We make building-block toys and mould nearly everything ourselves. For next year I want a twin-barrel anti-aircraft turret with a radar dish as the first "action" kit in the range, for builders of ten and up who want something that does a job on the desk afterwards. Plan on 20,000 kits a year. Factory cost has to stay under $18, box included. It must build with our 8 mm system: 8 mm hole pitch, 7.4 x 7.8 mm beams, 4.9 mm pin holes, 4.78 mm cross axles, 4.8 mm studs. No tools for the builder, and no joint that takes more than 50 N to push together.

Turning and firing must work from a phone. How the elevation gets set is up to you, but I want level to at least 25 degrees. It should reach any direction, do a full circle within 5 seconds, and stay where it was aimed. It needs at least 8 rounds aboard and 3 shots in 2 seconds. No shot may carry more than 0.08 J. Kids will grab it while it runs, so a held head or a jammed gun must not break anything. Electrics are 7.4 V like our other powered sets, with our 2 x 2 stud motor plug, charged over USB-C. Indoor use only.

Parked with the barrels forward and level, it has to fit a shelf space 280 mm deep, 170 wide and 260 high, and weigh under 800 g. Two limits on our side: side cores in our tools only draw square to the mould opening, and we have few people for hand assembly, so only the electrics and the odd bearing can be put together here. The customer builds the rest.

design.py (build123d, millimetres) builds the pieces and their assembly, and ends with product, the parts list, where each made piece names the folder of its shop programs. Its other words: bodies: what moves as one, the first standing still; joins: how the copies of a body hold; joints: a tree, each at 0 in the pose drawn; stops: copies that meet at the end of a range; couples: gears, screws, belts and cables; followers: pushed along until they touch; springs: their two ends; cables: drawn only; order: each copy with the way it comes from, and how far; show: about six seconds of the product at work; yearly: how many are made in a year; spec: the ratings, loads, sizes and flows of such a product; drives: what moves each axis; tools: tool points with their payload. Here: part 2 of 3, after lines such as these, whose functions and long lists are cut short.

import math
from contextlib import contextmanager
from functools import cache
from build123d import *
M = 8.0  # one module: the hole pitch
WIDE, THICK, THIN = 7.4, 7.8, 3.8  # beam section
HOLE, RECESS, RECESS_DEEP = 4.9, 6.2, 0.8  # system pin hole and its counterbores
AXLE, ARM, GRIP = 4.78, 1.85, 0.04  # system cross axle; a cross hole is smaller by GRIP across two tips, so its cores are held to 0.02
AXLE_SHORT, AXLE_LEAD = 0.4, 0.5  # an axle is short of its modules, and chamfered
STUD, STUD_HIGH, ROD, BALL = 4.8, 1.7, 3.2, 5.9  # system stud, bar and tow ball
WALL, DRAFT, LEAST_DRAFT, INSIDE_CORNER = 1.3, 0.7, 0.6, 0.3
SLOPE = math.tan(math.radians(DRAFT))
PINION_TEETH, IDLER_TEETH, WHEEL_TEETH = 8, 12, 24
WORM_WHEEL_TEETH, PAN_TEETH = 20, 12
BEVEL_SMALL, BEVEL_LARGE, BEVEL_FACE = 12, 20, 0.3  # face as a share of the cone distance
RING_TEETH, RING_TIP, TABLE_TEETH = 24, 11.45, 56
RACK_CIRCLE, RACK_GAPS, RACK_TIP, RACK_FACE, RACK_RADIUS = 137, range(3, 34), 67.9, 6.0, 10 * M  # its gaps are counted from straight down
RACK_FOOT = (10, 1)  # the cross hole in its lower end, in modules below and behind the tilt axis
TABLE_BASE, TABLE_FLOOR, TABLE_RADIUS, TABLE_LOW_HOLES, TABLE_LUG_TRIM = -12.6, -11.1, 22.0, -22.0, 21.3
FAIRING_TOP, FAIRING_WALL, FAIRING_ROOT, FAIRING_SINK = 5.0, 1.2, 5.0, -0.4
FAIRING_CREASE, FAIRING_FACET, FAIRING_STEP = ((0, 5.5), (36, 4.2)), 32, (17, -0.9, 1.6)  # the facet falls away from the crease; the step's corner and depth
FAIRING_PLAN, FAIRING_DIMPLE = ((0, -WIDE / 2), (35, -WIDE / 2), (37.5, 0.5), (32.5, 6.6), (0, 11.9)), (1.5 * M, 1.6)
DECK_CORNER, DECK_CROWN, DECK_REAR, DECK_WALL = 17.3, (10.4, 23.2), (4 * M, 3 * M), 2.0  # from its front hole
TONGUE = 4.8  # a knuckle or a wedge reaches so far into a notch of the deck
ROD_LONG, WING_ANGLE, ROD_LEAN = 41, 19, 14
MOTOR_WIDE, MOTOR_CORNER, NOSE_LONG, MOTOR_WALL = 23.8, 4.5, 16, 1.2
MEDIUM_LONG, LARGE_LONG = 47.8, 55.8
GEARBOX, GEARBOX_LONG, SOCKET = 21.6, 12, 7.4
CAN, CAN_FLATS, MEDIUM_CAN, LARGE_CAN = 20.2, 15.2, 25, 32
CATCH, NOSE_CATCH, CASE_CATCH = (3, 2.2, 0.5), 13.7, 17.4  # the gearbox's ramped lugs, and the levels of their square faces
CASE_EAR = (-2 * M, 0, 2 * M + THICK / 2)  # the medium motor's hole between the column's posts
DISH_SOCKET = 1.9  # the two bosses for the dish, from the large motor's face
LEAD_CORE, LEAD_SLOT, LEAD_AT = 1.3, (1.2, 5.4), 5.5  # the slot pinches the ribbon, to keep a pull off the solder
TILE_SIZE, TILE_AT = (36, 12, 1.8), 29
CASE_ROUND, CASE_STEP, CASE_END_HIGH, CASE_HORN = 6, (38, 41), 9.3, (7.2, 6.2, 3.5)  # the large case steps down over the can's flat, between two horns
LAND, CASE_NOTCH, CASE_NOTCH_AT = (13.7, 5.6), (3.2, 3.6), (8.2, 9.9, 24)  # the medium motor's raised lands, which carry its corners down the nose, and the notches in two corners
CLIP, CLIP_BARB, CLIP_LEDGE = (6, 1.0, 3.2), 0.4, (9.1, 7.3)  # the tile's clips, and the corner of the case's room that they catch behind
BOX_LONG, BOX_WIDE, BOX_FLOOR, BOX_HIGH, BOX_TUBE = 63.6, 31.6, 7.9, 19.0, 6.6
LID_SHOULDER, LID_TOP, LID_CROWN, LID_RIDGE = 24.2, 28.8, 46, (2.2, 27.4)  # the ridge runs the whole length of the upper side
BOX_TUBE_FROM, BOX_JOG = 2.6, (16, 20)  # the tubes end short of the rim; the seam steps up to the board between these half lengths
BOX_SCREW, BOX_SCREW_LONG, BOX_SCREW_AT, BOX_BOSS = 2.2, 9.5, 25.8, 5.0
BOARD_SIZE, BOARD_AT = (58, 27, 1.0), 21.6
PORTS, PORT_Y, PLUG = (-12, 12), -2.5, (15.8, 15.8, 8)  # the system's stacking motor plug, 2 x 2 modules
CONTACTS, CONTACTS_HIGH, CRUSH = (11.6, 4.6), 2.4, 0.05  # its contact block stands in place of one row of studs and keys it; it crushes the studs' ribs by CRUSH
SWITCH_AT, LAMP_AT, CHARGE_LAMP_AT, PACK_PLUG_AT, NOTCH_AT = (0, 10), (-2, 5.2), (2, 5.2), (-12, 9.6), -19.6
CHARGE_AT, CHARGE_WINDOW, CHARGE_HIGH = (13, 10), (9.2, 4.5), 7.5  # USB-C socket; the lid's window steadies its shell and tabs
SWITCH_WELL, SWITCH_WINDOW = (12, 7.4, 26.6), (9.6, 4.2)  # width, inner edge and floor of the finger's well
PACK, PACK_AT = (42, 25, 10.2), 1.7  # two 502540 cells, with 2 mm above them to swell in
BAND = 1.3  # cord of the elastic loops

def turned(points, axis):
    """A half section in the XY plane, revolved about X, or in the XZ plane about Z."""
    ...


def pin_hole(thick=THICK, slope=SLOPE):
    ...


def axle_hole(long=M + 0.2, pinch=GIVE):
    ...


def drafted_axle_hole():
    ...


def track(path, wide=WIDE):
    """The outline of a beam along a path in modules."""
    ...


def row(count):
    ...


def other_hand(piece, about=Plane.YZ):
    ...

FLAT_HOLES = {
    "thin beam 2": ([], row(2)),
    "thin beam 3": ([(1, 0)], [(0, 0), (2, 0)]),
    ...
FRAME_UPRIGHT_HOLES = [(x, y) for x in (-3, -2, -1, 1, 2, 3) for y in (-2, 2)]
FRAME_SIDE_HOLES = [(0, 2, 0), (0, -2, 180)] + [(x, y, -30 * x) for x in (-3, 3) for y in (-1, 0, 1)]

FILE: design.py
def fairing_roof(inward):
    """All that lies under a fairing's face, or so far inside it: a flat with a sunk step, and a facet beyond the crease."""
    (start, end), (x, y, deep), top = map(Vector, FAIRING_CREASE), FAIRING_STEP, FAIRING_TOP - inward
    along = (end - start).normalized()
    facet = Plane(start + (0, 0, FAIRING_TOP), along, Vector(0, 0, 1).rotate(Axis((0, 0, 0), along), -FAIRING_FACET))
    with BuildPart() as roof:
        with Locations((0, 0, top)):
            Box(16 * M, 8 * M, 4 * M, align=(Align.CENTER, Align.CENTER, Align.MAX))
        split(bisect_by=facet.offset(-inward), keep=Keep.BOTTOM)
        with BuildSketch(Plane.XY.offset(top)):
            with Locations((x + inward / 2, y + inward / 2)):
                Rectangle(8 * M, 4 * M, align=Align.MAX)
        extrude(amount=-deep, taper=35, mode=Mode.SUBTRACT)
    return roof.part


FAIRING_HOLES = [Location((M / 2, 0, 0), (0, 90, 0)), Location((M / 2, M, FAIRING_SINK), (ROD_LEAN, 90, 0))]


@cache
def make_fairing_a():
    """A tapered, creased blade with two cross holes along X in its root."""
    with BuildPart() as root:
        with BuildSketch(Plane.YZ):
            Polygon((-3.3, -3.3), (11, -3.7), (11.1, M), (-3.45, M), align=None)
            fillet(vertices().sort_by(Axis.Y)[:2], 2.8)
        extrude(amount=M)
        with BuildSketch(Plane.XY.offset(FAIRING_TOP)):
            Rectangle(FAIRING_ROOT, 4 * M, align=(Align.MIN, Align.CENTER))
        extrude(amount=-2 * M, taper=DRAFT, mode=Mode.INTERSECT)
        add(fairing_roof(FAIRING_WALL / 2), mode=Mode.INTERSECT)
        with BuildSketch(Plane.YZ):
            Polygon((3.2, -M / 2), (4.8, -M / 2), (4.65, 3), (3.35, 3), align=None)
        extrude(amount=M, mode=Mode.SUBTRACT)
    with BuildPart() as fairing:
        add(fairing_roof(0))
        add(fairing_roof(FAIRING_WALL), mode=Mode.SUBTRACT)
        with BuildSketch(Plane.XY.offset(-M)):
            Polygon(*FAIRING_PLAN, align=None)
            fillet(vertices(), 0.8)
        extrude(amount=2 * M, mode=Mode.INTERSECT)
        add(root.part)
        with Locations(FAIRING_HOLES):
            add(axle_hole(), mode=Mode.SUBTRACT)
        with Locations((*FAIRING_DIMPLE, FAIRING_TOP + 5.7)):
            Sphere(6, rotation=(90, 0, 0), mode=Mode.SUBTRACT)
    return fairing.part


def make_fairing_b():
    return other_hand(make_fairing_a())


def deck_section():
    """The deck's skin from its front hole to its rear one: a wall, a rounded shoulder and a shallow arch."""
    out = WIDE / 2 + 0.1
    with BuildSketch() as section:
        with BuildLine():
            for inward in (0, DECK_WALL):
                x = inward - out
                Line((x, 0), (x, DECK_CORNER - 2 - inward / 10))
                shoulder = JernArc((x, DECK_CORNER - 2 - inward / 10), (0, 1), 3.5 - inward, -62)
                ThreePointArc(shoulder @ 1, Vector(DECK_CROWN) - Vector(-0.3, 1) * inward, Vector(DECK_REAR) + (0, out - inward))
            Line((-out, 0), (DECK_WALL - out, 0))
            Line(Vector(DECK_REAR) + (0, out), Vector(DECK_REAR) + (0, out - DECK_WALL))
        make_face()
    return section.sketch


def make_deck_middle():
    """One of the deck's three equal panels, along Z: a boss in the middle of each end, between two notches."""
    with BuildPart() as panel:
        extrude(deck_section(), 1.5 * M - 0.1, taper=LEAST_DRAFT)
        mirror(about=Plane.XY)
        for way in (1, -1):
            with BuildSketch(Plane.XY.offset(way * 1.5 * M)):
                with Locations((0, 0), DECK_REAR):
                    Rectangle(2 * TONGUE + 0.6, 2 * TONGUE + 0.6)
            extrude(amount=-way * (M + 0.1), taper=DRAFT, mode=Mode.SUBTRACT)
        with BuildSketch():
            with Locations((0, 0), DECK_REAR):
                Circle(WIDE / 2)
        extrude(amount=THICK / 2, both=True, taper=DRAFT)
        with Locations((0, 0), DECK_REAR):
            add(drafted_axle_hole(), mode=Mode.SUBTRACT)
    return panel.part


# ================================================================ block motors: output face at z = 0, body toward +Z
def catch_window(level, ramp, way):
    """The opening on the side way of Y that a lug of the gearbox snaps into; ramp is the way along Z in which the lug runs out."""
    wide, long, _ = CATCH
    with BuildPart() as tool:
        with Locations((0, way * (GEARBOX / 2 + 1), level + ramp * long / 2)):
            Box(wide + 0.2, 3, long + 0.2)
    return tool.part


def motor_nose(holes, pockets, lugs=False):
    r, seat, step = MOTOR_WIDE / 2, GEARBOX / 2 - GRIP, THICK - RECESS_DEEP
    rim = [(r - 0.07, NOSE_LONG), (seat + 0.1, NOSE_LONG)]
    with BuildPart() as nose:
        add(turned([(SOCKET / 2 + 0.2, 0), (r - 0.05, 0), (r + 0.1, THICK / 2), *rim, (seat + 0.1, THICK), (SOCKET / 2 + 0.2, THICK), (SOCKET / 2 + 0.15, THICK / 2)], Axis.Z))
        if lugs:
            extrude(Pos(0, -2 * M, THICK / 2) * track([(0, 0), (0, 0.6)]), THICK / 2, both=True, taper=DRAFT)
            extrude(Pos(0, 1.4 * M, THICK / 2) * track([(0, 0), (0, 0.6)]), THICK / 2, both=True, taper=DRAFT)
            with BuildSketch(Plane.YZ.offset(1.5 * M - 0.1)):
                with Locations([(y, (DISH_SOCKET + THICK / 2) / 2) for y in (-M, M)]):
                    SlotCenterToCenter(THICK / 2 - DISH_SOCKET, WIDE - 0.2, rotation=90)
            extrude(amount=-M - 0.9)
            with Locations([Location((M + 0.1, y, DISH_SOCKET), (0, 90, 0)) for y in (-M, M)]):
                add(axle_hole(M), mode=Mode.SUBTRACT)
        with Locations([(x * M, y * M, THICK / 2) for x, y in holes]):
            add(pin_hole(), mode=Mode.SUBTRACT)
        for way in (1, -1):
            with BuildSketch(Plane((0, 0, THICK / 2 + way * THICK / 2), (1, 0, 0), (0, 0, -way))):
                with Locations([Rot(0, 0, angle) * Pos(M, 0) for angle in pockets]):
                    Circle(2.2)
            extrude(amount=(THICK - WALL) / 2, taper=DRAFT, mode=Mode.SUBTRACT)
        add(turned([(seat, step), (r - 0.3, step), (r - 0.3, NOSE_LONG), rim[1]], Axis.Z))  # the gearbox's seat runs on past the counterbores
        for way in (1, -1):
            add(catch_window(NOSE_CATCH, -1, way), mode=Mode.SUBTRACT)
    return nose.part


NOSE_HOLES = [(1, 0), (-1, 0), (0, 1), (0, -1)]
LARGE_NOSE_HOLES = [(1, 0), (-1, 0), (0, 2), (0, -2)]


def make_medium_nose():
    reach, wide = LAND
    with BuildPart() as nose:
        with BuildSketch(Plane.XY.offset(THICK / 2)):
            with PolarLocations(reach, 4, 45):
                Rectangle(reach - MOTOR_WIDE / 2 + 0.7, wide, align=(Align.MAX, Align.CENTER))
        extrude(amount=NOSE_LONG - THICK / 2, taper=LEAST_DRAFT)
        add(motor_nose(NOSE_HOLES, (45, 135, 225, 315)))
    return nose.part


def make_large_nose():
    return motor_nose(LARGE_NOSE_HOLES, (90, 135, 225, 270), lugs=True)


def motor_room(long):
    mouth, floor = GEARBOX / 2 + 0.025, long - MOTOR_WALL
    return turned([(0, NOSE_LONG - 1), (mouth, NOSE_LONG - 1), (mouth - (floor - NOSE_LONG + 1) * SLOPE, floor), (0, floor)], Axis.Z)


def case_section(wide, high):
    """Square with rounded bevels; high is its reach toward +X."""
    with BuildSketch() as section:
        with Locations((high, 0)):
            Rectangle(high + wide / 2, wide, align=(Align.MAX, Align.CENTER))
        chamfer(vertices(), MOTOR_CORNER)
        fillet(vertices(), CASE_ROUND)
    return section.sketch.face()


def motor_case(long, steps=()):
    """steps: the levels at which its top has a height of its own."""
    across = lambda level: MOTOR_WIDE + 0.2 - 2 * (level - NOSE_LONG) * math.tan(math.radians(LEAST_DRAFT))
    levels = {NOSE_LONG: MOTOR_WIDE / 2 + 0.1, long: across(long) / 2} | {level: high or across(level) / 2 for level, high in steps}
    with BuildPart() as case:
        loft([Plane.XY.offset(level) * case_section(across(level), levels[level]) for level in sorted(levels)], ruled=True)
        with Locations((LEAD_AT, 0, long)):
            Box(*LEAD_SLOT, 2 * MOTOR_WALL + 0.2, mode=Mode.SUBTRACT)
    return case.part


def large_room():
    (start, end), flat = CASE_STEP, CASE_END_HIGH - MOTOR_WALL
    with BuildPart() as room:
        add(motor_room(LARGE_LONG))
        with BuildSketch(Plane.XZ):
            Polygon((flat + 3.5, start - 1.5), (flat, end - 0.5), (flat - 0.2, LARGE_LONG), (flat + 3.5, LARGE_LONG), align=None)
        extrude(amount=2 * M, both=True, mode=Mode.SUBTRACT)
    return room.part


def medium_room():
    """It has a ledge for the tile's clips, and behind the ear a keyway for the gearbox's lug."""
    with BuildPart() as room:
        add(motor_room(MEDIUM_LONG))
        add(tapered_box(2 * CLIP_LEDGE[0], 2 * CLIP_LEDGE[1], NOSE_LONG - 1, MEDIUM_LONG - MOTOR_WALL))
        with Locations((-GEARBOX / 2, 0)):
            add(tapered_box(2 * CATCH[2] + 0.4, CATCH[0] + 0.8, NOSE_LONG - 1, CASE_CATCH + CATCH[1] + 0.2, 0.3))
    return room.part


def clip_slots(deep):
    wide, thick, _ = CLIP
    across = thick + CLIP_BARB + 0.2
    with BuildPart() as tool:
        with Locations([(CLIP_LEDGE[0] - 0.5, way * (TILE_SIZE[1] / 2 + 0.1 - across / 2), TILE_AT) for way in (1, -1)]):
            Box(deep, across, wide + 0.2, align=(Align.MIN, Align.CENTER, Align.CENTER))
    return tool.part


def case_notches(deep):
    x, y, z = CASE_NOTCH_AT
    with BuildPart() as tool:
        with Locations((x, y, z), (x, -y, z)):
            Box(deep, *CASE_NOTCH, align=(Align.MIN, Align.CENTER, Align.CENTER))
    return tool.part


def make_medium_case():
    with BuildPart() as case:
        with BuildSketch(Plane.XY.offset(NOSE_LONG)):
            with Locations((CASE_EAR[0] + 0.3, 0)):
                Rectangle(M, THICK)
        extrude(amount=THICK, taper=DRAFT)
        with Locations(Location(CASE_EAR, (90, 0, 0))):
            add(axle_hole(), mode=Mode.SUBTRACT)
        add(motor_case(MEDIUM_LONG))
        add(medium_room(), mode=Mode.SUBTRACT)
        add(catch_window(CASE_CATCH, 1, -1), rotation=(0, 0, 90), mode=Mode.SUBTRACT)
        add(clip_slots(M), mode=Mode.SUBTRACT)
        add(case_notches(M), mode=Mode.SUBTRACT)
    return case.part


EAR_HOLES = [(-1, y, z) for y in (-2, 2) for z in (2.5, 3.5, 4.5)]


def make_large_case():
    with BuildPart() as case:
        with BuildSketch(Plane.XY.offset(NOSE_LONG)):
            with Locations((-M, 2 * M - 0.6), (-M, 0.6 - 2 * M)):
                Rectangle(THICK + 0.1, WIDE + 1.6)
        extrude(amount=3 * M, taper=LEAST_DRAFT)
        with BuildSketch(Plane.XY.offset(CASE_STEP[0])):
            x, y, radius = CASE_HORN
            with Locations((x, y), (x, -y)):
                Circle(radius)
        extrude(amount=LARGE_LONG - CASE_STEP[0], taper=DRAFT)
        add(motor_case(LARGE_LONG, ((CASE_STEP[0], None), (CASE_STEP[1], CASE_END_HIGH), (LARGE_LONG, CASE_END_HIGH - 0.2))))
        add(large_room(), mode=Mode.SUBTRACT)
        for way in (1, -1):
            add(catch_window(CASE_CATCH, 1, way), mode=Mode.SUBTRACT)
        with Locations([Location([v * M for v in at], (0, 90, 0)) for at in EAR_HOLES]):
            add(pin_hole(), mode=Mode.SUBTRACT)
    return case.part


def make_motor_tile():
    (long, wide, high), (clip_wide, thick, reach) = TILE_SIZE, CLIP
    edge, crest, tip = wide / 2, wide / 2 + 0.05 + CLIP_BARB, -reach - 1
    with BuildPart() as tile:
        with BuildSketch(Plane.YZ):
            Polygon((edge, 0), (edge - thick - 0.1, 0), (edge - thick, tip), (edge - 0.1, tip), (crest, -reach - 0.2), (crest, -reach), (edge + 0.05, -reach), align=None)
            mirror(about=Plane.YZ)
        extrude(amount=clip_wide, both=True)
        add(tapered_box(clip_wide, 2 * wide, 0, tip), mode=Mode.INTERSECT)
        with BuildSketch():
            Rectangle(long, wide)
            chamfer(vertices(), 2)
        extrude(amount=high, taper=4)
    return tile.part


def make_gearbox():
    with BuildPart() as gearbox:
        with Locations((0, 0, THICK)):
            Cylinder(GEARBOX / 2, GEARBOX_LONG, align=(Align.CENTER, Align.CENTER, Align.MIN))
            Cylinder(SOCKET / 2 + 0.05, 4, align=(Align.CENTER, Align.CENTER, Align.MIN), mode=Mode.SUBTRACT)
        wide, long, high = CATCH
        with BuildSketch(Plane.YZ):
            for level, ramp in ((NOSE_CATCH, -1), (CASE_CATCH, 1)):
                for way in (1, -1):
                    root = way * (GEARBOX / 2 - 0.2)
                    Polygon((root, level), (way * (GEARBOX / 2 + high), level), (way * (GEARBOX / 2 + high), level + ramp * 0.6), (root, level + ramp * long), align=None)
        extrude(amount=wide / 2, both=True)
    return gearbox.part


def make_output_socket():
    with BuildPart() as socket:
        Cylinder(SOCKET / 2, THICK + 3.95, align=(Align.CENTER, Align.CENTER, Align.MIN))
        with Locations((0, 0, THICK / 2)):
            add(axle_hole(), mode=Mode.SUBTRACT)
    return socket.part


def can_motor(long):
    with BuildPart() as can:
        with BuildSketch(Plane.XY.offset(THICK + GEARBOX_LONG)):
            Circle(CAN / 2)
            Rectangle(CAN_FLATS, CAN, mode=Mode.INTERSECT)
        extrude(amount=long)
        with Locations((0, 0, THICK + GEARBOX_LONG + long)):
            Cylinder(3, 2.6)
            with Locations((LEAD_AT, -LEAD_CORE), (LEAD_AT, LEAD_CORE)):
                Box(0.4, 2, 2.6)  # solder tags
    return can.part


def make_medium_can():
    return can_motor(MEDIUM_CAN)


def make_large_can():
    return can_motor(LARGE_CAN)


# ================================================================ battery box: underside at z = 0
BOX_PARTING = BOX_FLOOR + MOTOR_WALL / 2
BOX_SCREWS = [(-BOX_SCREW_AT, 0), (BOX_SCREW_AT, 0)]
BOX_TUBES = [(x, y) for x in range(-3, 4) for y in (-1, 0, 1) if y or abs(x) == 3]


def tapered_box(long, wide, start, end, radius=0.8, blend=0):
    """blend rounds the edges of its far face."""
    with BuildPart() as block:
        with BuildSketch(Plane.XY.offset(start)):
            RectangleRounded(long, wide, radius)
        extrude(amount=end - start, taper=DRAFT)
        if blend:
            fillet(block.faces().sort_by(Axis.Z)[-(end > start)].edges(), blend)
    return block.part


def seam_jog():
    """Where the shell's long sides rise into the lid."""
    top, foot = BOX_JOG
    with BuildPart() as jog:
        with BuildSketch(Plane.XZ):
            Polygon((-foot, BOX_HIGH), (foot, BOX_HIGH), (top, BOARD_AT), (-top, BOARD_AT), align=None)
        extrude(amount=BOX_WIDE, both=True)
    return jog.part


def make_box_shell():
    floor, inner = BOX_FLOOR + MOTOR_WALL, (BOX_LONG - 2 * WALL, BOX_WIDE - 2 * WALL)
    with BuildPart() as shell:
        add(tapered_box(BOX_LONG, BOX_WIDE, BOX_PARTING, BOARD_AT))
        with BuildPart(mode=Mode.INTERSECT):
            Box(2 * BOX_LONG, 2 * BOX_WIDE, 2 * BOX_HIGH)
            add(seam_jog())
        add(tapered_box(BOX_LONG, BOX_WIDE, BOX_PARTING, 0))
        add(tapered_box(*inner, 0, BOX_FLOOR, blend=MOTOR_WALL / 2), mode=Mode.SUBTRACT)
        add(tapered_box(*inner, BOARD_AT, floor, 0.9, MOTOR_WALL / 2), mode=Mode.SUBTRACT)
        with Locations([(x * M, y * M) for x, y in BOX_TUBES]):  # the system's underside tubes, which take a stud or an axle
            add(turned([(AXLE / 2, BOX_TUBE_FROM), (BOX_TUBE / 2 + 0.05, BOX_TUBE_FROM), (BOX_TUBE / 2 + 0.1, BOX_FLOOR), (AXLE / 2 - GRIP, BOX_FLOOR)], Axis.Z))
        with Locations(BOX_SCREWS):
            add(turned([(0, floor), (BOX_BOSS / 2, floor), (BOX_BOSS / 2 - 0.15, BOARD_AT), (0.4 * BOX_SCREW + 0.04, BOARD_AT),
                        (0.4 * BOX_SCREW - 0.1, floor + 0.5), (0, floor + 0.5)], Axis.Z))
        fillet([edge for edge in shell.edges().filter_by_position(Axis.Z, BOX_FLOOR - 0.1, floor + 0.1) if edge.is_closed], 0.5)
        with BuildSketch(Plane.XY.offset(floor)):  # ribs beside the pack bear the board under its plugs and its switch
            with GridLocations(PORTS[1], PACK[1] + 0.4 + 2 * WALL, 3, 2):
                Rectangle(1.5, 2 * WALL)
        extrude(amount=BOARD_AT - floor, taper=DRAFT)
    return shell.part


def switch_well(wall=0):
    wide, edge, floor = SWITCH_WELL
    return Pos(SWITCH_AT[0], edge + M) * tapered_box(wide + 2 * wall, 2 * M + 2 * wall, LID_TOP, floor - wall)


def lid_ridge():
    wide, high = LID_RIDGE
    return Pos(0, (BOX_WIDE - 0.6 - wide) / 2) * tapered_box(BOX_LONG - 0.4, wide, BOX_HIGH, high)


def lid_room():
    long, wide = BOX_LONG - 0.3 - 2 * MOTOR_WALL, BOX_WIDE - 0.3 - 2 * MOTOR_WALL
    with BuildPart() as room:
        add(tapered_box(long, wide, BOX_HIGH, LID_SHOULDER - MOTOR_WALL, blend=MOTOR_WALL / 2))
        add(tapered_box(LID_CROWN - 2 * MOTOR_WALL, wide - 0.2, BOX_HIGH, LID_TOP - MOTOR_WALL, blend=MOTOR_WALL / 2))
        add(switch_well(MOTOR_WALL), mode=Mode.SUBTRACT)
        add(seam_jog())
    return room.part


def ribbed_stud():
    with BuildPart() as stud:
        with BuildSketch():
            Circle(STUD / 2 - 0.05)
            with PolarLocations(STUD / 2 + CRUSH - 0.4, 4, 45):
                Circle(0.4)
            Circle(STUD / 2 - MOTOR_WALL, mode=Mode.SUBTRACT)
        extrude(amount=STUD_HIGH)
    return stud.part


PORT_STUDS, PORT_CONTACTS = [(-M / 2, M / 2), (M / 2, M / 2)], (0, -M / 2)


def make_box_lid():
    board_top = BOARD_AT + BOARD_SIZE[2]
    with BuildPart() as lid:
        add(tapered_box(BOX_LONG - 0.3, BOX_WIDE - 0.3, BOX_HIGH, LID_SHOULDER))
        add(tapered_box(LID_CROWN, BOX_WIDE - 0.5, BOX_HIGH, LID_TOP))
        add(lid_ridge())
        add(lid_room(), mode=Mode.SUBTRACT)
        with Locations([(x, y, board_top) for x, y in BOX_SCREWS]):
            Cylinder(BOX_BOSS / 2, 1, align=(Align.CENTER, Align.CENTER, Align.MIN))
            Cylinder(BOX_SCREW / 2 + 0.1, M, mode=Mode.SUBTRACT)
        for x in PORTS:
            with Locations((x, PORT_Y, LID_TOP)):
                with Locations(PORT_CONTACTS):
                    Box(CONTACTS[0] + 0.3, CONTACTS[1] + 0.3, 2 * MOTOR_WALL + 0.2, mode=Mode.SUBTRACT)
                with Locations(PORT_STUDS):
                    add(ribbed_stud())
        add(switch_well(), mode=Mode.SUBTRACT)
        with Locations((*SWITCH_AT, SWITCH_WELL[2])):
            Box(*SWITCH_WINDOW, 2 * MOTOR_WALL + 0.2, mode=Mode.SUBTRACT)
        with Locations((*CHARGE_AT, LID_TOP)):
            Box(*CHARGE_WINDOW, 2 * MOTOR_WALL + 0.2, mode=Mode.SUBTRACT)
        with Locations((*LAMP_AT, LID_TOP), (*CHARGE_LAMP_AT, LID_TOP)):
            Cylinder(0.6, 2 * MOTOR_WALL + 0.2, mode=Mode.SUBTRACT)
    return lid.part


def make_receiver_board():
    with BuildPart() as board:
        with BuildSketch():
            RectangleRounded(*BOARD_SIZE[:2], 1)
            with Locations(BOX_SCREWS):
                Circle(BOX_SCREW / 2 + 0.1, mode=Mode.SUBTRACT)
            with Locations((NOTCH_AT, BOARD_SIZE[1] / 2)):
                RectangleRounded(5, 5, 1, mode=Mode.SUBTRACT)  # way for the pack's leads
        extrude(amount=BOARD_SIZE[2])
    return board.part


def make_pack():
    with BuildPart() as pack:
        Box(*PACK, align=(Align.CENTER, Align.CENTER, Align.MIN))
        fillet(pack.edges().filter_by(Axis.X), 2)
    return pack.part


def contact_block(high):
    """Four flat wiping contacts lie in the grooves of its side."""
    with BuildPart() as block:
        Box(*CONTACTS, high, align=(Align.CENTER, Align.CENTER, Align.MIN))
        with Locations((0, -CONTACTS[1] / 2, high)):
            with GridLocations(CONTACTS[0] / 4, 0, 4, 1):
                Box(1.6, 0.6, 2 * CONTACTS_HIGH, mode=Mode.SUBTRACT)
    return block.part


def make_port_socket():
    return contact_block(LID_TOP + CONTACTS_HIGH - BOARD_AT - BOARD_SIZE[2])


def make_lead_plug():
    """Its top repeats the port that its underside takes, so that plugs stack; turned round, it does not seat."""
    with BuildPart() as plug:
        Box(*PLUG, align=(Align.CENTER, Align.CENTER, Align.MIN))
        with Locations(PORT_CONTACTS):
            Box(CONTACTS[0] + 0.1, CONTACTS[1] + 0.1, 2 * CONTACTS_HIGH + 0.4, mode=Mode.SUBTRACT)
        with Locations(PORT_STUDS):
            Cylinder(STUD / 2, 2 * STUD_HIGH + 0.4, mode=Mode.SUBTRACT)
        with Locations((0, 0, PLUG[2])):
            with Locations(PORT_CONTACTS):
                add(contact_block(CONTACTS_HIGH))
            with Locations(PORT_STUDS):
                Cylinder(STUD / 2, STUD_HIGH, align=(Align.CENTER, Align.CENTER, Align.MIN))
    return plug.part


def make_box_screw():
    return turned([(0, -BOX_SCREW_LONG), (BOX_SCREW / 2, -BOX_SCREW_LONG), (BOX_SCREW / 2, 0), (2, 0), (2, 1), (1.4, 1.6), (0, 1.6)], Axis.Z)


# ================================================================ elastic loops, as hooked on
STRIKER_BAND_ENDS = ((64, 34.7, 16), (-19.4, 37.6, 16))  # in the head, on the ball pins of the fork and of the striker
MAGAZINE_BAND = [(-26.3, 69.4, 29.7), (-21.7, 69.4, 29.7), (-21.5, 69.2, 36), (-17.4, 68.9, 60.4), (-9.9, 59.9, 61.3), (-3.6, 52.1, 61.3), (4, 42.9, 60.4), (22, 34.4, 37.5),
                 (26.4, 34.4, 37.5), (26.4, 29.6, 37.5), (20.5, 29.6, 37.5), (1.4, 42.9, 60.4), (-6.2, 52.1, 61.3), (-12.7, 59.9, 61.3), (-20.2, 68.9, 60.4),
                 (-26.5, 69.2, 36)]  # from ball pin to ball pin; it keeps the rounds in, and they feed by their weight


def elastic(path):
    with BuildPart() as band:
        for stretch in path.edges():
            with BuildSketch(Plane(stretch @ 0, z_dir=stretch % 0)):
                Circle(BAND / 2)
            sweep(path=stretch)
    return band.part


def make_striker_band():
    long = math.dist(*STRIKER_BAND_ENDS)
    with BuildSketch() as loop:
        with Locations((long / 2, 0)):
            SlotCenterToCenter(long, ROD + BAND)
    return elastic(loop.wire())


@cache
def make_magazine_band_a():
    with BuildLine() as loop:
        FilletPolyline(*MAGAZINE_BAND, radius=1.8, close=True)
    return elastic(loop.wire())


def make_magazine_band_b():
    return other_hand(make_magazine_band_a())


# ================================================================ the kit's holes, pins and axles, in modules
X, Y, Z = (1, 0, 0), (0, 1, 0), (0, 0, 1)
WING_WAY = (math.cos(math.radians(WING_ANGLE)), math.sin(math.radians(WING_ANGLE)), 0)


def flat_holes(pins, axles=()):
    return [((x, y, 0), Z, kind) for kind, places in (("pin", pins), ("axle", axles)) for x, y, *_ in places]


def panel_holes(sunk, ends):
    return flat_holes([(x, 0) for x in sunk]) + [((x, 2, 1), X, "pin") for x in ends]

HOLES = {  # place, axis and kind of each hole that takes a pin or an axle
    **{f"beam {n}": flat_holes(row(n)) for n in (1, 2, 3, 4, 5, 6, 7, 9, 11, 15)},
    **{kind: flat_holes(*holes) for kind, holes in FLAT_HOLES.items()},
    **{kind: flat_holes([], [(0, 0)]) for kind in ("bush", "half bush", "cross eye", "gear 8", "gear 12", "gear 20", "gear 24", "worm")},
    **{kind: flat_holes([(0, 0)]) for kind in ("muzzle sleeve", "eye pin", "eye axle", "rod holder")},
    **{f"cross block {n}": flat_holes(row(n)[1:]) + [((0, 0, 0), Y, "axle")] for n in (2, 3)},
    **{f"{size} taper {hand}": panel_holes([way * 1.5], [way * 0.5]) for size in ("long", "short") for hand, way in (("a", 1), ("b", -1))},
    **{f"fairing {hand}": [((way * 0.5, 0, 0), X, "axle"), ((way * 0.5, 1, FAIRING_SINK / M), X, "axle")] for hand, way in (("a", 1), ("b", -1))},
    "deck middle": flat_holes([], [(0, 0), (4, 3)]),
    "rack": flat_holes([], [RACK_FOOT]),
    **{f"{kind} panel": panel_holes((-2, 2), (-3, 3)) for kind in ("curved", "brow")},
    "corner block": flat_holes(row(3)[1:]) + [((0, 0, 0), Y, "pin")],
    "h beam": flat_holes([(x, y) for x in (-2, 2) for y in (-1, 0, 1)]) + [((x, 0, 0), Y, "pin") for x in (-1, 0, 1)],
    "frame": flat_holes(FRAME_UPRIGHT_HOLES) + [((x, y, 0), X if x else Y, "pin") for x, y, _ in FRAME_SIDE_HOLES],
    "axle connector": flat_holes([(0, 0)]) + [((x, 0, 0), X, "axle") for x in (-1, 1)],
    "short connector": flat_holes([(0, 0)]) + [((x, 0, 0), X, "axle") for x in (-0.75, 0.75)],
    "angle connector": flat_holes([(0, 0)]) + [((-1, 0, 0), X, "axle")],
    "corner tube": [((x, 0, 0), X, "axle") for x in (-2.2, 2.2)],
    "angle bracket": flat_holes([(0, 0), (4, 0)]) + [((x, 0, 0), Y, "pin") for x in (1, 2, 3)] + [((0, 1, 0), X, "pin")],
    "fork": flat_holes([(1, 0)]) + [((0, 0, z), Y, "axle") for z in (0, 1)],
    "stop pin": [((-0.5, 0, 0), X, "axle")],
    "stud pin": [((0.2, 0, 0), X, "axle")],
    "gun tip": [((0, 0, 0.5), Z, "axle")],
    "bevel 12": [((0, 0, -1.2), Z, "axle")],
    "bevel 20": [((0, 0, -0.8), Z, "axle")],
    "turntable top": [((x, y, 0), Y, "pin") for x in (-1, 0, 1) for y in (-2, 2)],
    "turntable base": [((x, y, TABLE_LOW_HOLES / M), Y, "pin") for x in (-1, 0, 1) for y in (-2, 2)],
    "medium nose": [((x, y, THICK / 2 / M), Z, "pin") for x, y in NOSE_HOLES],
    "large nose": [((1, y, DISH_SOCKET / M), X, "axle") for y in (-1, 1)] + [((x, y, THICK / 2 / M), Z, "pin") for x, y in LARGE_NOSE_HOLES],
    "medium case": [(tuple(v / M for v in CASE_EAR), Y, "axle")],
    "large case": [(at, X, "pin") for at in EAR_HOLES],
    "output socket": [((0, 0, 0.5), Z, "axle")],
    "box shell": [((x, y, 0.7), Z, "axle") for x, y in BOX_TUBES],
}
SHANKS = {  # from, to and kind of each length along the piece's own X, or along the angle connector's slanted leg, that goes into holes
    **{f"axle {n}": [(-n / 2, n / 2, "axle")] for n in (1, 2, 3, 4, 5, 7, 9)},
    "pin": [(-1, 1, "pin")], "long pin": [(-1, 2, "pin")], "stop pin": [(0, 2, "pin")],
    "axle pin": [(-1, 0, "axle"), (0, 1, "pin")], "long axle pin": [(-1, 0, "axle"), (0, 2, "pin")],
    "stub pin": [(-0.5, 0, "axle"), (0, 1, "pin")], "pin axle": [(-1, 0, "pin"), (0, 2, "axle")], "ball pin": [(-1, 0, "pin")], "stud pin": [(-1, 0, "pin")],
    "eye pin": [(0.5, 1.5, "pin")], "eye axle": [(0.5, 1.5, "axle")], "cross eye": [(0.5, 1.5, "axle")], "rod holder": [(0.5, 1.5, "axle")],
    "angle connector": [(1.5, 2.5, "axle")], "dish rod": [(-0.5, 0, "axle")],
}
WAYS = {sign + name: Vector(axis) * (1 if sign == "+" else -1) for name, axis in zip("xyz", (X, Y, Z)) for sign in "+-"}


class Kit:
    """The building instructions: each call adds a piece on the grid, in the order in which it is put on."""

    def __init__(self):
        self.copies, self.holes, self.shanks, self.extra_joins, self.order = {}, [], [], [], []
        self.steps, self.body, self.grid, self.side = self.order, "base", Location(), 1

    @contextmanager
    def on(self, grid=None, side=1, body=None):
        """Sets the grid, the side (-1 mirrors y) and the moving body for what follows."""
        before = self.grid, self.side, self.body
        self.grid, self.side, self.body = grid or self.grid, side, body or self.body
        yield
        self.grid, self.side, self.body = before

    def way(self, way):
        x, y, z = WAYS[way] if isinstance(way, str) else Vector(way).normalized()
        return (self.grid * Pos(x, y * self.side, z)).position - self.grid.position

    def point(self, at):
        x, y, z = Vector(at) * M
        return (self.grid * Pos(x, y * self.side, z)).position

    def step(self, names, come, travel=3):
        """come: the side that the pieces come from, or a path of moves in modules."""
        if isinstance(come, list):
            self.steps.append({"put": names, "path": [list(self.point(move) - self.grid.position) for move in come]})
        else:
            self.steps.append({"put": names, "from": list(self.way(come)), "travel": travel * M} if come else {"put": names})

    def place(self, colour, kind, at, x, z=None, y=None):
        """Records a copy with its own X along x, and its Z along z or its Y along y."""
        piece = f"{colour} {kind}".strip().capitalize()
        name = f"{piece}-{1 + sum(c['piece'] == piece for c in self.copies.values())}"
        frame = Plane(self.point(at), self.way(x), self.way(z) if z else self.way(x).cross(self.way(y)))
        self.copies[name] = {"piece": piece, "kind": kind, "colour": colour, "place": Location(frame), "body": self.body}
        turn = lambda v: frame.x_dir * v[0] + frame.y_dir * v[1] + frame.z_dir * v[2]
        self.holes += [(name, tuple(frame.origin + turn(spot) * M), turn(axis), sort) for spot, axis, sort in HOLES.get(kind, [])]
        self.shanks += [(name, frame.origin, turn(WING_WAY if kind == "angle connector" else X), a * M, b * M, sort) for a, b, sort in SHANKS.get(kind, [])]
        return name

    def pins(self, way, *cells, kind="pin", colour="black", come=None, roll=None):
        """Pins whose first module lies in these cells and whose others follow along way."""
        along = WAYS[way] if isinstance(way, str) else Vector(way)
        names = [self.place(colour, kind, Vector(cell) + along * 0.5, along, roll or ("+x" if abs(along.Z) > 0.9 else "+z")) for cell in cells]
        self.step(names, come or way, 2 if kind in ("pin", "axle pin") else 3)
        return names[0]

    def pin_behind(self, come, cells):
        """Pins into the pieces behind these cells, ready for the piece that comes onto them. A cross hole takes an axle pin."""
        for cell in cells:
            behind = Vector(cell) - WAYS[come]
            crossed = [any(sort == "axle" and math.dist(spot, at) < M / 3 for _, spot, _, sort in self.holes) for at in (tuple(self.point(behind)), tuple(self.point(cell)))]
            if all(crossed):
                self.axle("red", behind, cell, come)
            elif crossed[1]:
                self.pins(WAYS[come] * -1, cell, kind="axle pin", come=come)
            else:
                self.pins(come, behind, kind="axle pin" if crossed[0] else "pin")

    def put(self, colour, kind, at, x, z=None, y=None, come=None, pins=(), travel=3):
        name = self.place(colour, kind, at, x, z, y)
        self.pin_behind(come, pins)
        self.step([name], come, travel)
        return name

    def beam(self, colour, a, b, holes, come=None, pins=()):
        """A straight beam from hole a to hole b; pins are counted along the axis that it lies on."""
        run = Vector(b) - Vector(a)
        cells = [[at if step else fixed for fixed, step in zip(a, run)] for at in pins]
        along = run if run.length else "+y" if holes == "x" else "+x"
        return self.put(colour, f"beam {round(run.length) + 1}", a, along, "+" + holes, come=come, pins=cells)

    def round(self, colour, kind, at, axis, come=None, x=None):
        """A spacer, bush or gear about the axis."""
        return self.put(colour, kind, at, x or ("+y" if axis[1] == "x" else "+x"), axis, come=come or axis)

    def axle(self, colour, a, b, come=None, roll=None):
        """A cross axle that fills the cells from a to b."""
        run = Vector(b) - Vector(a)
        count = round(run.length) + 1
        return self.put(colour, f"axle {count}", (Vector(a) + Vector(b)) / 2, run, roll or ("+x" if abs(run.Z) > 0.5 else "+z"), come=come, travel=count + 1)

    @contextmanager
    def group(self, name, come, pins=(), travel=4):
        """Pieces that are built aside and then put on as one."""
        outer, self.steps = self.steps, []
        name += {1: "", -1: ", other side"}[self.side]
        yield
        self.order.append({"group": name, "steps": self.steps})
        self.steps = outer
        self.pin_behind(come, pins)
        self.step(["@" + name], come, travel)

    def places(self, piece):
        return [copy["place"] for copy in self.copies.values() if copy["piece"] == piece]

    def joins(self):
        """Every pin snaps behind the holes that it passes; every axle is gripped by its cross holes."""
        found = []
        for shank, origin, way, start, end, sort in self.shanks:
            ends = tuple(origin + way * start), tuple(origin + way * end)
            for piece, spot, axis, hole in self.holes:
                if hole == sort and piece != shank and sum(math.dist(spot, p) for p in ends) < end - start + 0.01 and abs(axis.dot(way)) > 0.99:
                    if self.copies[piece]["body"] == self.copies[shank]["body"]:
                        found.append([shank, piece, "press" if sort == "axle" else "snap"])
        return found + self.extra_joins


# ================================================================ layout
PAN, TILT, TILT_RANGE = -77, 23.5, (-0.7, 29.5)
FRONT, PAN_RANGE = -180, (-270, 90)  # at FRONT the barrels lie over the deck
DISH_LEAN, DISH_RANGE, CRANK_ANGLE = 12, (-25.4, 81), 8
PIVOT, WORM, WORM_WHEEL, CROSS_SHAFT, PAN_PINION = (-1, 0, 10), (1, 0, 4), (-1, 0, 4), (-1, 0, 2), (-1, 0, -1)  # in the column's grid
TILT_PINION = (-8, 0, -1)  # in the head's grid
CRANK_SHAFT, LAY_SHAFT, IDLER, TOP_WHEEL, FIRING_PINION = (-3, 0, 1), (-7, 0, 1), (-7, -1, 3), (-7, -2, 5), (-7, 0, 5)
BARREL_Y, BARREL_Z, MUZZLE, MID_BLOCK, SHOULDER_X = 7, 2, 19.5, 13.5, 6.5
STRIKER_X, STROKE = -3.5 - WIDE / M, 29.2  # its bend, at rest on its buffer, in modules; free travel in mm
RAM_TOP = BARREL_Z - 0.25 + THIN / 2 / M  # the level on which the rounds lie
MAGAZINE_FRONT, MAGAZINE_REAR, ROUNDS = 1, -3, 5
MAGAZINE_X, DROP = (MAGAZINE_FRONT + MAGAZINE_REAR) / 2, (RAM_TOP - BARREL_Z + 1) * M - WIDE / 2  # a round falls DROP mm from the ram to the bottom rail
SIDES = {1: "left", -1: "right"}
BASE = Pos(0, 0, WIDE / 2)
TABLE = Pos(0, 0, BASE.position.Z + 2 * M - TABLE_LOW_HOLES)
COLUMN = TABLE * Rot(0, 0, PAN)
HEAD = COLUMN * Pos(Vector(PIVOT) * M) * Rot(0, -TILT, 0)
BOX = BASE * Location(Plane((5.5 * M, 0, 3 * M), Y, X))
DISH_FOOT = (-6.5 + (DISH_SOCKET + 0.1) / M, 1, 7)
DISH = HEAD * Pos(DISH_FOOT[0] * M, 0, DISH_FOOT[2] * M) * Rot(0, -DISH_LEAN, 0)
kit, named = Kit(), {}


def about_x(angle):
    return (0, math.cos(math.radians(angle)), math.sin(math.radians(angle)))


def about_y(angle):
    return (math.cos(math.radians(angle)), 0, math.sin(math.radians(angle)))


def about_z(angle):
    return (math.cos(math.radians(angle)), math.sin(math.radians(angle)), 0)


def meshed(phase, teeth, centre, other_teeth, other_centre):
    """The angle about X at which the other gear stands in mesh with one that stands at phase."""
    line = math.degrees(math.atan2(other_centre[2] - centre[2], other_centre[1] - centre[1]))
    return line + 180 + 180 / other_teeth + (line - phase) * teeth / other_teeth


def block_motor(size, face, axis, front, across_lugs, socket_way, rotor):
    """A gear motor in its two shells; face is the middle of its output face and axis points into it."""
    pose = (face, front, axis)
    nose = kit.put("grey", f"{size} nose", face, across_lugs, axis)
    with kit.group(f"{size} gear motor", axis, travel=5):
        gearbox = kit.place(size, "gearbox", face, across_lugs, axis)
        can = kit.place("", f"{size} can", *pose)
        with kit.on(body=rotor):
            socket = kit.place(size, "output socket", face, socket_way, axis)
        kit.step([gearbox, can, socket], None)
    case = kit.put("grey", f"{size} case", *pose, come=axis, travel=6)
    kit.extra_joins += [[gearbox, nose, "snap"], [gearbox, case, "snap"]]
    named[rotor] = [gearbox, socket]
    return case


# ================================================================ base
def base_side():
    kit.beam("grey", (-4, 3, 2), (4, 3, 2), "y")
    kit.put("black", "short angle beam", (-4, 4, 0), "+z", y="-x", come="+y", pins=[(-4, 4, 2)])
    kit.put("grey", "long angle beam", (4, 4, 0), "+z", y="-x", come="+y", pins=[(4, 4, 2)])
    kit.beam("black", (-9, 3, 0), (-1, 3, 0), "y", "-y", (-5, -4))
    kit.beam("black", (0, 3, 0), (8, 3, 0), "y", "-y", (2, 4))
    kit.pins("+y", (-2, 2, 0), (0, 2, 0), kind="long axle pin", colour="red", come="-y")
    kit.beam("black", (-2, 4, 0), (1, 4, 0), "y", "+y", (-1, 1))
    kit.put("black", "cross block 3", (5, 2, 0), "+x", "+y", come="-y", pins=[(6, 2, 0)])
    kit.pins("-y", (7, 4, 0), kind="long pin", come="+y")
    kit.axle("black", (5, 2, 0), (5, 2, 2), "+z")
    kit.round("black", "bush", (5, 2, 1), "+z")
    kit.put("black", "cross block 2", (5, 2, 2), "+y", "+x", come="+z")
    kit.put("white", "short angle beam", (-9, 4, 1), "+x", y="-z", come="+y", pins=[(-9, 4, 0)])
    kit.pins("-y", (-8, 3, 0), (-7, 3, 0), kind="long pin")
    kit.beam("dark", (-9, 2, 0), (-7, 2, 0), "y", "-y")
    kit.pins("-y", (-1, 3, 2), (1, 3, 2))


def build_base_frame():
    with kit.on(BASE, -1):
        base_side()
    with kit.on(BASE):
        with kit.group("turntable", "+y"):
            with kit.on(TABLE):
                named["ring"] = kit.put("grey", "turntable base", (0, 0, 0), "+x", "+z")
            with kit.on(COLUMN, body="column"):
                kit.extra_joins.append([kit.put("grey", "turntable top", (0, 0, 0), "+x", "+z", come="+z"), named["ring"], "snap"])
        for x, way, name in ((-3, "+x", "front cross member"), (1, "-x", "rear cross member")):
            with kit.group(name, "+y", travel=13):
                kit.beam("black", (x, -7, 1), (x, 7, 1), "x")
                for y in (-2, 2):
                    block = x + WAYS[way].X
                    kit.put("black", "cross block 2", (block, y, 0), "+z", "+x", come=way, pins=[(block, y, 1)])
        with kit.group("nose", "+y", travel=14):
            kit.beam("dark", (-11, -1, 0), (-7, -1, 0), "y")
            kit.pins("+y", (-11, -1, 0), (-9, -1, 0), kind="long pin")
            for y in (0, 1):
                kit.beam("dark", (-11, y, 0), (-7, y, 0), "y", "+y")
            for y, hand, come in ((1, "a", "+y"), (-1, "b", "-y")):
                kit.put("dark", f"fairing {hand}", (-10, 1.5 * y, 0), "+y", "+z", come=come, pins=[(-10, 2 * y, 0)])
        with kit.group("base side", "+y", travel=8):
            base_side()


def build_corner():
    """The blocks at a front corner, and the red pin that props the bumper's blade."""
    kit.put("dark", "crank", (-9, 5, 1), "+x", "+y", come="+y", pins=[(-8, 5, 1), (-7, 5, 1)])
    kit.put("black", "axle 2", (-9, 5.5 + AXLE_SHORT / 2 / M, 1), "+y", "+z", come="+y")  # flush outside, clear of the gate on the deck's axle
    with kit.group("corner block", "+y"):
        kit.put("dark", "short crank", (-9, 6, 1), "-z", "+y")
        kit.put("dark", "eye pin", (-9, 5, 0), "+y", "+x", come="-y")
        kit.pins("+x", (-10, 5, 0), colour="red", come="-x")
        kit.beam("dark", (-10, 4, 0), (-10, 5, 0), "x", "-x")


def build_battery_box():
    at = lambda *point: (BASE.inverse() * BOX * Pos(point)).position / M
    pose = ("+y", "+x")
    with kit.on(BASE), kit.group("battery box", "+x", [(6, -3, 2), (6, 3, 2)], 5):
        shell = kit.put("grey", "box shell", at(0, 0, 0), *pose)
        kit.extra_joins.append([kit.put("", "pack", at(PACK_AT, 0, BOX_FLOOR + MOTOR_WALL), *pose, come="+x"), shell, "glue"])  # double-sided tape, so that it peels off
        board = kit.put("", "receiver board", at(0, 0, BOARD_AT), *pose, come="+x")
        for x in PORTS:
            kit.extra_joins.append([kit.put("", "port socket", at(x, PORT_Y + PORT_CONTACTS[1], BOARD_AT + BOARD_SIZE[2]), *pose, come="+x"), board, "solder"])
        lid = kit.put("grey", "box lid", at(0, 0, 0), *pose, come="+x")
        kit.step([kit.place("", "box screw", at(x, y, LID_SHOULDER), *pose) for x, y in BOX_SCREWS], "+x")
        for x in PORTS:
            kit.extra_joins.append([kit.put("", "lead plug", at(x, PORT_Y, LID_TOP), *pose, come="+x"), lid, "press"])


def panel_row(colour, y, z, out, x_way, ends):
    """A curved panel with a short taper ahead of it and a long one behind, pinned end to end."""
    along, hands = (x_way, 0, 0), "ba" if x_way > 0 else "ab"
    kit.put(colour, "curved panel", (-1, y, z), along, out, come="+y" if ends == "long pin" else None)
    hole_y, hole_z = (y + 1, z - 2) if out == "+y" else (y - 2, z + 1)
    for size, hand, seam, come in (("short", hands[0], -4.5, "-x"), ("long", hands[1], 2.5, "+x")):
        kit.pins(WAYS[come] * -1, (seam + WAYS[come].X / 2, hole_y, hole_z), kind=ends, come=come)
        kit.put(colour, f"{size} taper {hand}", (seam, y, z), along, out, come=come)


def build_base_skin():
    with kit.on(BASE):
        deck_rows = ((-9, 1), (-5, 4))  # each panel has its own axle in each row, driven through one cross hole; they meet inside the knuckles
        with kit.group("middle of the deck", "+z", travel=3):
            kit.put("white", "deck middle", (-9, 0, 1), "+x", y="+z")
            for x, z in deck_rows:
                kit.axle("grey", (x, -1, z), (x, 1, z), "+y")
            for y, come in ((-1.5, "-y"), (1.5, "+y")):
                kit.put("white", "knuckle", (-9, y, 1), "+z", y="-x", come=come)
                kit.put("grey", "knuckle", (-5, y, 4), "-x", y="+z", come=come)
        for y in (-3, 3):
            kit.put("white", "deck middle", (-9, y, 1), "+x", y="+z", come="+z")
        for side in SIDES:
            with kit.on(side=side):
                for x, z in deck_rows:
                    kit.axle("grey", (x, 2, z), (x, 4, z), "+y")
        for side in SIDES:
            with kit.on(side=side):
                build_corner()
                kit.put("grey", "wedge beam", (-3, 4, 4), "-x", y="+z", come="+y")
                kit.put("black", "long angle beam", (9, 4, 0), "+z", y="-x", come="+y", pins=[(8, 4, 0)])
                kit.beam("white", (9, 5, 2), (9, 5, 3), "y", "+y", (2, 3))
                with kit.group("side panels", "+y", [(-3, 5, 4), (4, 5, 4)]):
                    panel_row("white", 5, 4, "+y", side, "pin")
                panel_row("dark", 9, 0, "+z", -side, "long pin")


# ================================================================ column
def build_pan_gears(pinion, cross_shaft, wheel):
    """Between the two posts the worm wheel turns a cross shaft, whose bevel turns the pinion in the turntable's ring; the rack stands on the left post's foot."""
    beside = lambda at, y: Vector(at) + Vector(Y) * y
    foot = Vector(PIVOT) - Vector(RACK_FOOT[1], 0, RACK_FOOT[0])
    kit.put("grey", "thin post", (-1, 1.25, 0), "-x", y="+z")
    with kit.on(body="cross shaft"):
        kit.axle("black", beside(CROSS_SHAFT, -1), beside(CROSS_SHAFT, 1), "-y", about_y(cross_shaft))
        named["cross bevel"] = kit.put("black", "bevel 20", CROSS_SHAFT, about_y(cross_shaft), "-y", come="-y")
        named["cross gear"] = kit.round("black", "gear 12", CROSS_SHAFT, "-y", x=about_y(cross_shaft))
        kit.round("grey", "half bush", beside(CROSS_SHAFT, -0.75), "-y", x=about_y(cross_shaft))
    with kit.on(body="worm wheel"):
        kit.axle("black", beside(WORM_WHEEL, -1), beside(WORM_WHEEL, 1), "-y", about_y(wheel))
        kit.round("grey", "half bush", beside(WORM_WHEEL, 0.75), "-y", x=about_y(wheel))
        named["worm wheel gear"] = kit.round("black", "gear 20", WORM_WHEEL, "-y", x=about_y(wheel))
        kit.round("grey", "half bush", beside(WORM_WHEEL, -0.75), "-y", x=about_y(wheel))
    with kit.group("pan shaft", "-z"):
        kit.put("black", "short connector", (-1, 0, 0), "+y", "+z")
        with kit.on(body="pan pinion"):
            kit.axle("black", (-1, 0, -1.4), (-1, 0, 0.6), "-z", about_z(pinion))
            named["pan bevel"] = kit.put("black", "bevel 12", CROSS_SHAFT, about_z(pinion), "+z", come="+z")
            named["pan pinion gear"] = kit.round("black", "gear 8", PAN_PINION, "-z", x=about_z(pinion))
    kit.axle("black", foot, beside(foot, 1), "-y")
    kit.round("grey", "half bush", beside(foot, 0.75), "-y")
    named["rack"] = kit.put("grey", "rack", PIVOT, "-z", y="-x", come="-y")
    kit.put("grey", "thin beam 5", (-1, -1.25, 0), "+z", "+y", come="-y")
    for side in SIDES:
        with kit.on(side=side):
            kit.pins("+y", (-1, 1, 3), kind="stub pin")


def build_column():
    pinion = 180 - PAN * RING_TEETH / PINION_TEETH
    cross_shaft = 180 / BEVEL_LARGE - 90 - (pinion - 90) * BEVEL_SMALL / BEVEL_LARGE
    wheel = meshed(cross_shaft, PAN_TEETH, (0, *CROSS_SHAFT[::2]), WORM_WHEEL_TEETH, (0, *WORM_WHEEL[::2]))
    worm_way = about_z(180 - wheel * WORM_WHEEL_TEETH)
    with kit.on(COLUMN, body="column"):
        with kit.group("pan gears", "+z"):
            build_pan_gears(pinion, cross_shaft, wheel)
        with kit.group("posts", "+z"):
            kit.put("black", "cross block 2", (-1, 0, 6), "+x", "+z")
            kit.axle("black", (-1, -1, 6), (-1, 1, 6), "+y")
            for side in SIDES:
                with kit.on(side=side):
                    named["post", side] = kit.beam("dark", (-1, 1, 6), (-1, 1, 10), "y", "+y")
        for side in SIDES:
            with kit.on(side=side):
                kit.pins("-y", (-1, 3, 0), kind="pin axle", come="+y")
                kit.round("orange", "beam 1", (-1, 3, 0), "+y")
                kit.put("white", "h beam", (0, 2, 5), "+z", "+y", come="+y", pins=[(-1, 2, 7)])
                kit.put("grey", "short angle beam", (1, 3, 0), "+z", y="-x", come="+y", pins=[(1, 3, 0), (0, 3, 0)])
        kit.put("white", "h beam", (1, 0, 5), "+y", "+x", come="+x", pins=[(1, y, z) for y in (-2, 2) for z in (4, 6)])
        kit.put("white", "axle connector", (1, 0, 3), "+y", "+z", come="+x")
        for side in SIDES:
            with kit.on(side=side):
                kit.axle("white", (1, 1, 3), (1, 3, 3), "+y")
        kit.pins("+z", (1, -1, 5), (1, 1, 5), kind="long pin")
        for y in (-1, 1):
            kit.round("white", "beam 1", (1, y, 6), "+z")
        with kit.on(body="worm"):
            named["worm gear"] = kit.round("grey", "worm", WORM, "+z", "+x", worm_way)
            kit.round("grey", "bush", (1, 0, 6), "+z", "+x", worm_way)
            kit.axle("black", (1, 0, 3), (1, 0, 7), "+z", worm_way)
        with kit.group("pan motor", "+z", [(0, 0, 7)]):
            face = 7 - THICK / 2 / M
            named["pan case"] = block_motor("medium", (1, 0, face), "+z", "+x", "+y", worm_way, "worm")
            tile = kit.put("white", "motor tile", (1 + (MOTOR_WIDE / 2 + 0.1) / M, 0, face + TILE_AT / M), "+z", "+x", come="+x")
            kit.extra_joins.append([tile, named["pan case"], "snap"])
        kit.axle("black", (-1, -1, 9), (-1, 1, 9), "+y")


# ================================================================ head: the firing gearbox
def build_gearbox():
    lay = 180 / BEVEL_SMALL - CRANK_ANGLE * BEVEL_LARGE / BEVEL_SMALL
    idler = meshed(lay, WHEEL_TEETH, LAY_SHAFT, IDLER_TEETH, IDLER)
    wheel = meshed(idler, IDLER_TEETH, IDLER, WHEEL_TEETH, TOP_WHEEL)
    pinion = meshed(wheel, WHEEL_TEETH, TOP_WHEEL, PINION_TEETH, FIRING_PINION)
    kit.put("grey", "frame", CRANK_SHAFT, "+x", "+z")
    kit.pins("+x", (-6, -1, 1), (-6, 1, 1))
    kit.beam("black", (-5, -1, 1), (-5, 1, 1), "x", [(1.05, 0, 0), (0, 0, 3)])  # the lay shaft's second bearing, close behind its bevel
    with kit.on(body="lay shaft"):
        named["bevel"] = kit.put("black", "bevel 12", CRANK_SHAFT, about_x(lay), "+x", come="+z")
        kit.axle("black", LAY_SHAFT, (-4, 0, 1), "-x", about_x(lay))
        named["lay wheel"] = kit.round("grey", "gear 24", LAY_SHAFT, "-x", x=about_x(lay))
    with kit.on(body="cranks"):
        named["crown"] = kit.put("grey", "bevel 20", CRANK_SHAFT, about_y(CRANK_ANGLE), "-y", come=[(0.8, 0, 0), (0, 0, 3)])
        kit.round("grey", "half bush", Vector(CRANK_SHAFT) + Vector(Y) * 1.25, "+y", "+z", about_y(CRANK_ANGLE))
        kit.axle("black", (-3, -3, 1), (-3, 3, 1), "-y", about_y(CRANK_ANGLE))
    for side in SIDES:
        arm = Vector(about_y(CRANK_ANGLE)) * side
        with kit.on(side=side, body="cranks"):
            kit.put("black", "crank", (-3, 3, 1), arm, "+y", come="+y")
            named["crank pin", side] = kit.pins("+y", Vector(-3, 3, 1) + arm * 2, roll=arm)
    kit.pins("+z", (-6, -2, 0), (-6, 2, 0), kind="long pin", come="-z")
    kit.pins("-z", (-5, 2, 1), (-4, 2, 1), kind="long pin")
    kit.beam("white", (-6, -5, 0), (-6, 5, 0), "z", "-z")
    kit.beam("black", (-5, -2, 0), (-5, 2, 0), "z", "-z", (-2,))
    kit.round("black", "beam 1", (-4, 2, 0), "-z")
    kit.beam("black", (-7, 2, -1), (-3, 2, -1), "z", "-z")
    kit.beam("black", (-6, 0, -1), (-2, 0, -1), "z", "-z", (-6, -5))
    kit.put("black", "cross block 3", (-2, 0, -2), "-x", "+z", come="-z", pins=[(-3, 0, -2), (-4, 0, -2)])
    named["tilt stop"] = kit.axle("grey", (-2, -1, -2), (-2, 1, -2), "-y")
    kit.pins("+z", (0, -2, 1), (0, 2, 1), kind="long pin")
    kit.beam("black", (0, -4, 2), (0, 4, 2), "z", "+z")
    for y in (-2, 2):
        kit.beam("black", (-6, y, 2), (-1, y, 2), "z", "+z")
    kit.put("grey", "frame", (-3, 0, 3), "+x", "+z", come="+z", pins=[(x, y, 3) for x in (-5, -1) for y in (-2, 2)])
    with kit.on(body="idler"):  # its axle runs in both ends of the upper frame
        kit.round("grey", "bush", Vector(IDLER) + Vector(X) * 2, "+x", "+z", about_x(idler))
        kit.axle("grey", Vector(IDLER) - Vector(X) * 0.5, Vector(IDLER) + Vector(X) * 7.5, "-x", about_x(idler))
    with kit.group("firing motor", "+z", [(x, y, 4) for x in (-4, -2) for y in (-2, 2)]):
        block_motor("large", (-6 - THICK / 2 / M, 0, 5), "+x", "+z", "+z", about_x(pinion), "firing pinion")
    for body, at, teeth, angle in (("idler", IDLER, IDLER_TEETH, idler), ("top wheel", TOP_WHEEL, WHEEL_TEETH, wheel), ("firing pinion", FIRING_PINION, PINION_TEETH, pinion)):
        with kit.on(body=body):
            if body != "idler":  # the top wheel runs between the motor's lug and the thin beams behind it
                kit.axle("black", at, Vector(at) + Vector(X), "-x", about_x(angle))
            named[body + " gear"] = kit.round("grey" if teeth == WHEEL_TEETH else "black", f"gear {teeth}", at, "-x", x=about_x(angle))


def build_tilt_brake():
    """A pinion rolls in the rack on two friction pins. Geared 17 to 1, their 8 N mm hold the head with 140 N mm; its weight asks 40.
    A thin beam on each side of the rack ties the pinion's eye to the rear beam, and this yoke keeps the teeth in mesh."""
    place = math.degrees(math.atan2(-TILT_PINION[0], -TILT_PINION[2]))
    roll = about_y(-90 - place + (place - TILT) * RACK_CIRCLE / PINION_TEETH)
    with kit.group("tilt brake", [(0.23, 0, 0), (0.2, 0, -1), (2, 0, -2.5), (0, 10, 0)]):
        with kit.on(body="tilt pinion"):
            named["tilt pinion gear"] = kit.put("black", "gear 8", TILT_PINION, roll, "+y")
        for side in SIDES:
            with kit.on(side=side, body="tilt pinion"):
                named["brake pin", side] = kit.pins("+y", TILT_PINION, kind="stub pin", roll=roll)
            with kit.on(side=side):
                named["brake eye", side] = kit.put("black", "eye axle", Vector(TILT_PINION) + Vector(Y), "+z", "+y", come="+y")
    for side in SIDES:
        with kit.on(side=side):
            thin_pair(-1, "-z")
            kit.pins("-z", (-11, 1, 0), kind="stub pin", come="+z")
            kit.axle("red", (-8, 2, -1), (-8, 2, 0), "+z")
            for kind, z, way in (("thin beam 4", -0.25, "-x"), ("thin beam 2", 0.25, "+y")):
                kit.put("black", kind, (-8, 1, z), way, "+z", come=[(0, 0, 1.05), (-6, 0, 0)])


# ================================================================ barrels, on a grid along their own axis
def rail(up, side):
    """The top or the bottom rail with its cross blocks; the one is the other turned over."""
    plain, holed = ("-y", "+y") if up > 0 else ("+y", "-y")
    y = WAYS[plain].Y
    named["muzzle", side] = kit.beam("black", (MID_BLOCK, 0, up), (MUZZLE, 0, up), "y")
    named["rail", side, up] = kit.beam("black", (2.5 if up > 0 else -1.5, 0, up), (MID_BLOCK - 1, 0, up), "y", "-x")
    for x, run, colour in ((MUZZLE - 2, 1, "red"), (MID_BLOCK, -1, "white")):
        kit.pins(holed, (x, y, up), kind="long axle pin", colour=colour, come=plain)
        kit.put("grey", "cross block 3", (x, y, up), (run, 0, 0), "+z", come=plain)
        kit.put("grey", "cross block 3", (x + 2 * run, -y, up), (-run, 0, 0), "+y", come=holed, pins=[(x + run, -y, up)])
    with kit.on(side=side):
        if up > 0:
            kit.axle("white", (2.5, -1, up), (2.5, 1, up), "+y")
        else:
            kit.pins("-y", (5.5, 1, up), (4.5, 1, up), kind="long pin", come="+y")
        for y, come in ((1, "+y"), (-1, "-y")):
            kit.put("grey", "cross block 3", *(((2.5, y, up), "+x", "+z") if up > 0 else ((SHOULDER_X, y, up), "-x", "+y")), come=come)


def build_barrel(side):
    rail(-1, side)
    with kit.on(side=side):
        for colour, x, y in (("grey", 3.5, 1), ("black", 1.5, 1), ("black", 2.5, -1), ("black", 0.5, -1)):
            kit.put(colour, "eye pin", (x, y, -1), (0, -y, 0), "+z", come=(0, y, 0))
        kit.beam("grey", (-3.5, 1, -1), (0.5, 1, -1), "y", "+y", (-1.5, -0.5))
        kit.beam("black", (-3.5, 0, -1), (-2.5, 0, -1), "y", "-y", (-3.5, -2.5))
        kit.pins("+z", (3.5, 1, -1), kind="long pin")
        kit.beam("orange", (-2.5, 1, 0), (3.5, 1, 0), "z", "+z", (1.5,))
        kit.beam("black", (-2.5, -1, 0), (3.5, -1, 0), "z", "+z", (0.5, 2.5))
    ties = (MUZZLE, MID_BLOCK - 2)
    kit.pins("+z", *[(x, -1, -1) for x in ties], kind="long axle pin", colour="red")
    for y in (-1, 1):
        kit.beam("orange", (4.5, y, 0), (MUZZLE - 1, y, 0), "z", "+z", (MUZZLE - 1, MID_BLOCK - 1) if y > 0 else ())
        kit.round("clear", "muzzle sleeve", (MUZZLE, y, 0), "+z")
    kit.pins("-z", *[(x, 1, 1) for x in ties], kind="long axle pin", colour="red", come="+z")
    with kit.group(f"top rail {side}", "+z", [(MUZZLE - 1, -1, 1), (MID_BLOCK - 1, -1, 1), (4.5, 1, 1), (4.5, -1, 1), (3.5, -side, 1)]):
        rail(1, side)
    with kit.on(side=side):
        for x in (-1.5, -0.5):
            for y in (1, -1):
                kit.put("white", "beam 1", (x, y, 1), "+x", "+z", come="+z", pins=[(x, y, 1)])
        named["buffer", side] = kit.put("black", "buffer", (-2.5, -1, 1), "-x", "+z", come="+z", pins=[(-2.5, -1, 1)])
        for z in (0.75, 1.25):
            kit.put("grey", "thin beam 2", (SHOULDER_X - 1, 1, z), "+x", "+z", come="+z")
        kit.round("grey", "bush", (SHOULDER_X, -1, 1), "+z")


# ================================================================ magazines with their small guns
def magazine_wall(y):
    front, rear, inner = MAGAZINE_FRONT, MAGAZINE_REAR, y < BARREL_Y
    kit.axle("black", (rear + 1, y, 7), (front - 1, y, 7))
    for k in range(6):
        kit.put("black", "thin beam 4", (rear + 0.75 + k / 2, y, 4), "+z", "+x", come="+x", travel=4)
        if inner and k == 0:  # the other beams go onto it one by one
            kit.axle("black", (rear, y, 4), (front, y, 4), "-x")
    kit.put("black", "cross block 3", (front, y, 7), "-z", "+x", come="+x", pins=[(front, y, 5)])
    kit.axle("white", (front - 1, y, 6), (front + 5, y, 6), "+x")
    kit.round("black", "bush", (front + 1, y, 6), "+x")
    kit.put("clear", "gun tip", (front + 4.5, y, 6), "+y", "+x", come="+x")
    if inner:
        kit.put("black", "cross block 3", (rear, y, 5), "+z", "+y", come="-x", pins=[(rear, y, 5)])
    else:
        kit.put("black", "cross block 3", (rear, y, 7), "-z", "+x", come="-x", pins=[(rear, y, 5), (rear, y, 6)])
    for x, come in ((front, "+x"), (rear, "-x")):
        if inner:
            kit.put("black", "cross block 2", (x, y, 4), "-y", "+z", come=come)
        else:
            kit.put("black", "eye axle", (x, y, 4), WAYS[come] * -1, "+y", come=come)
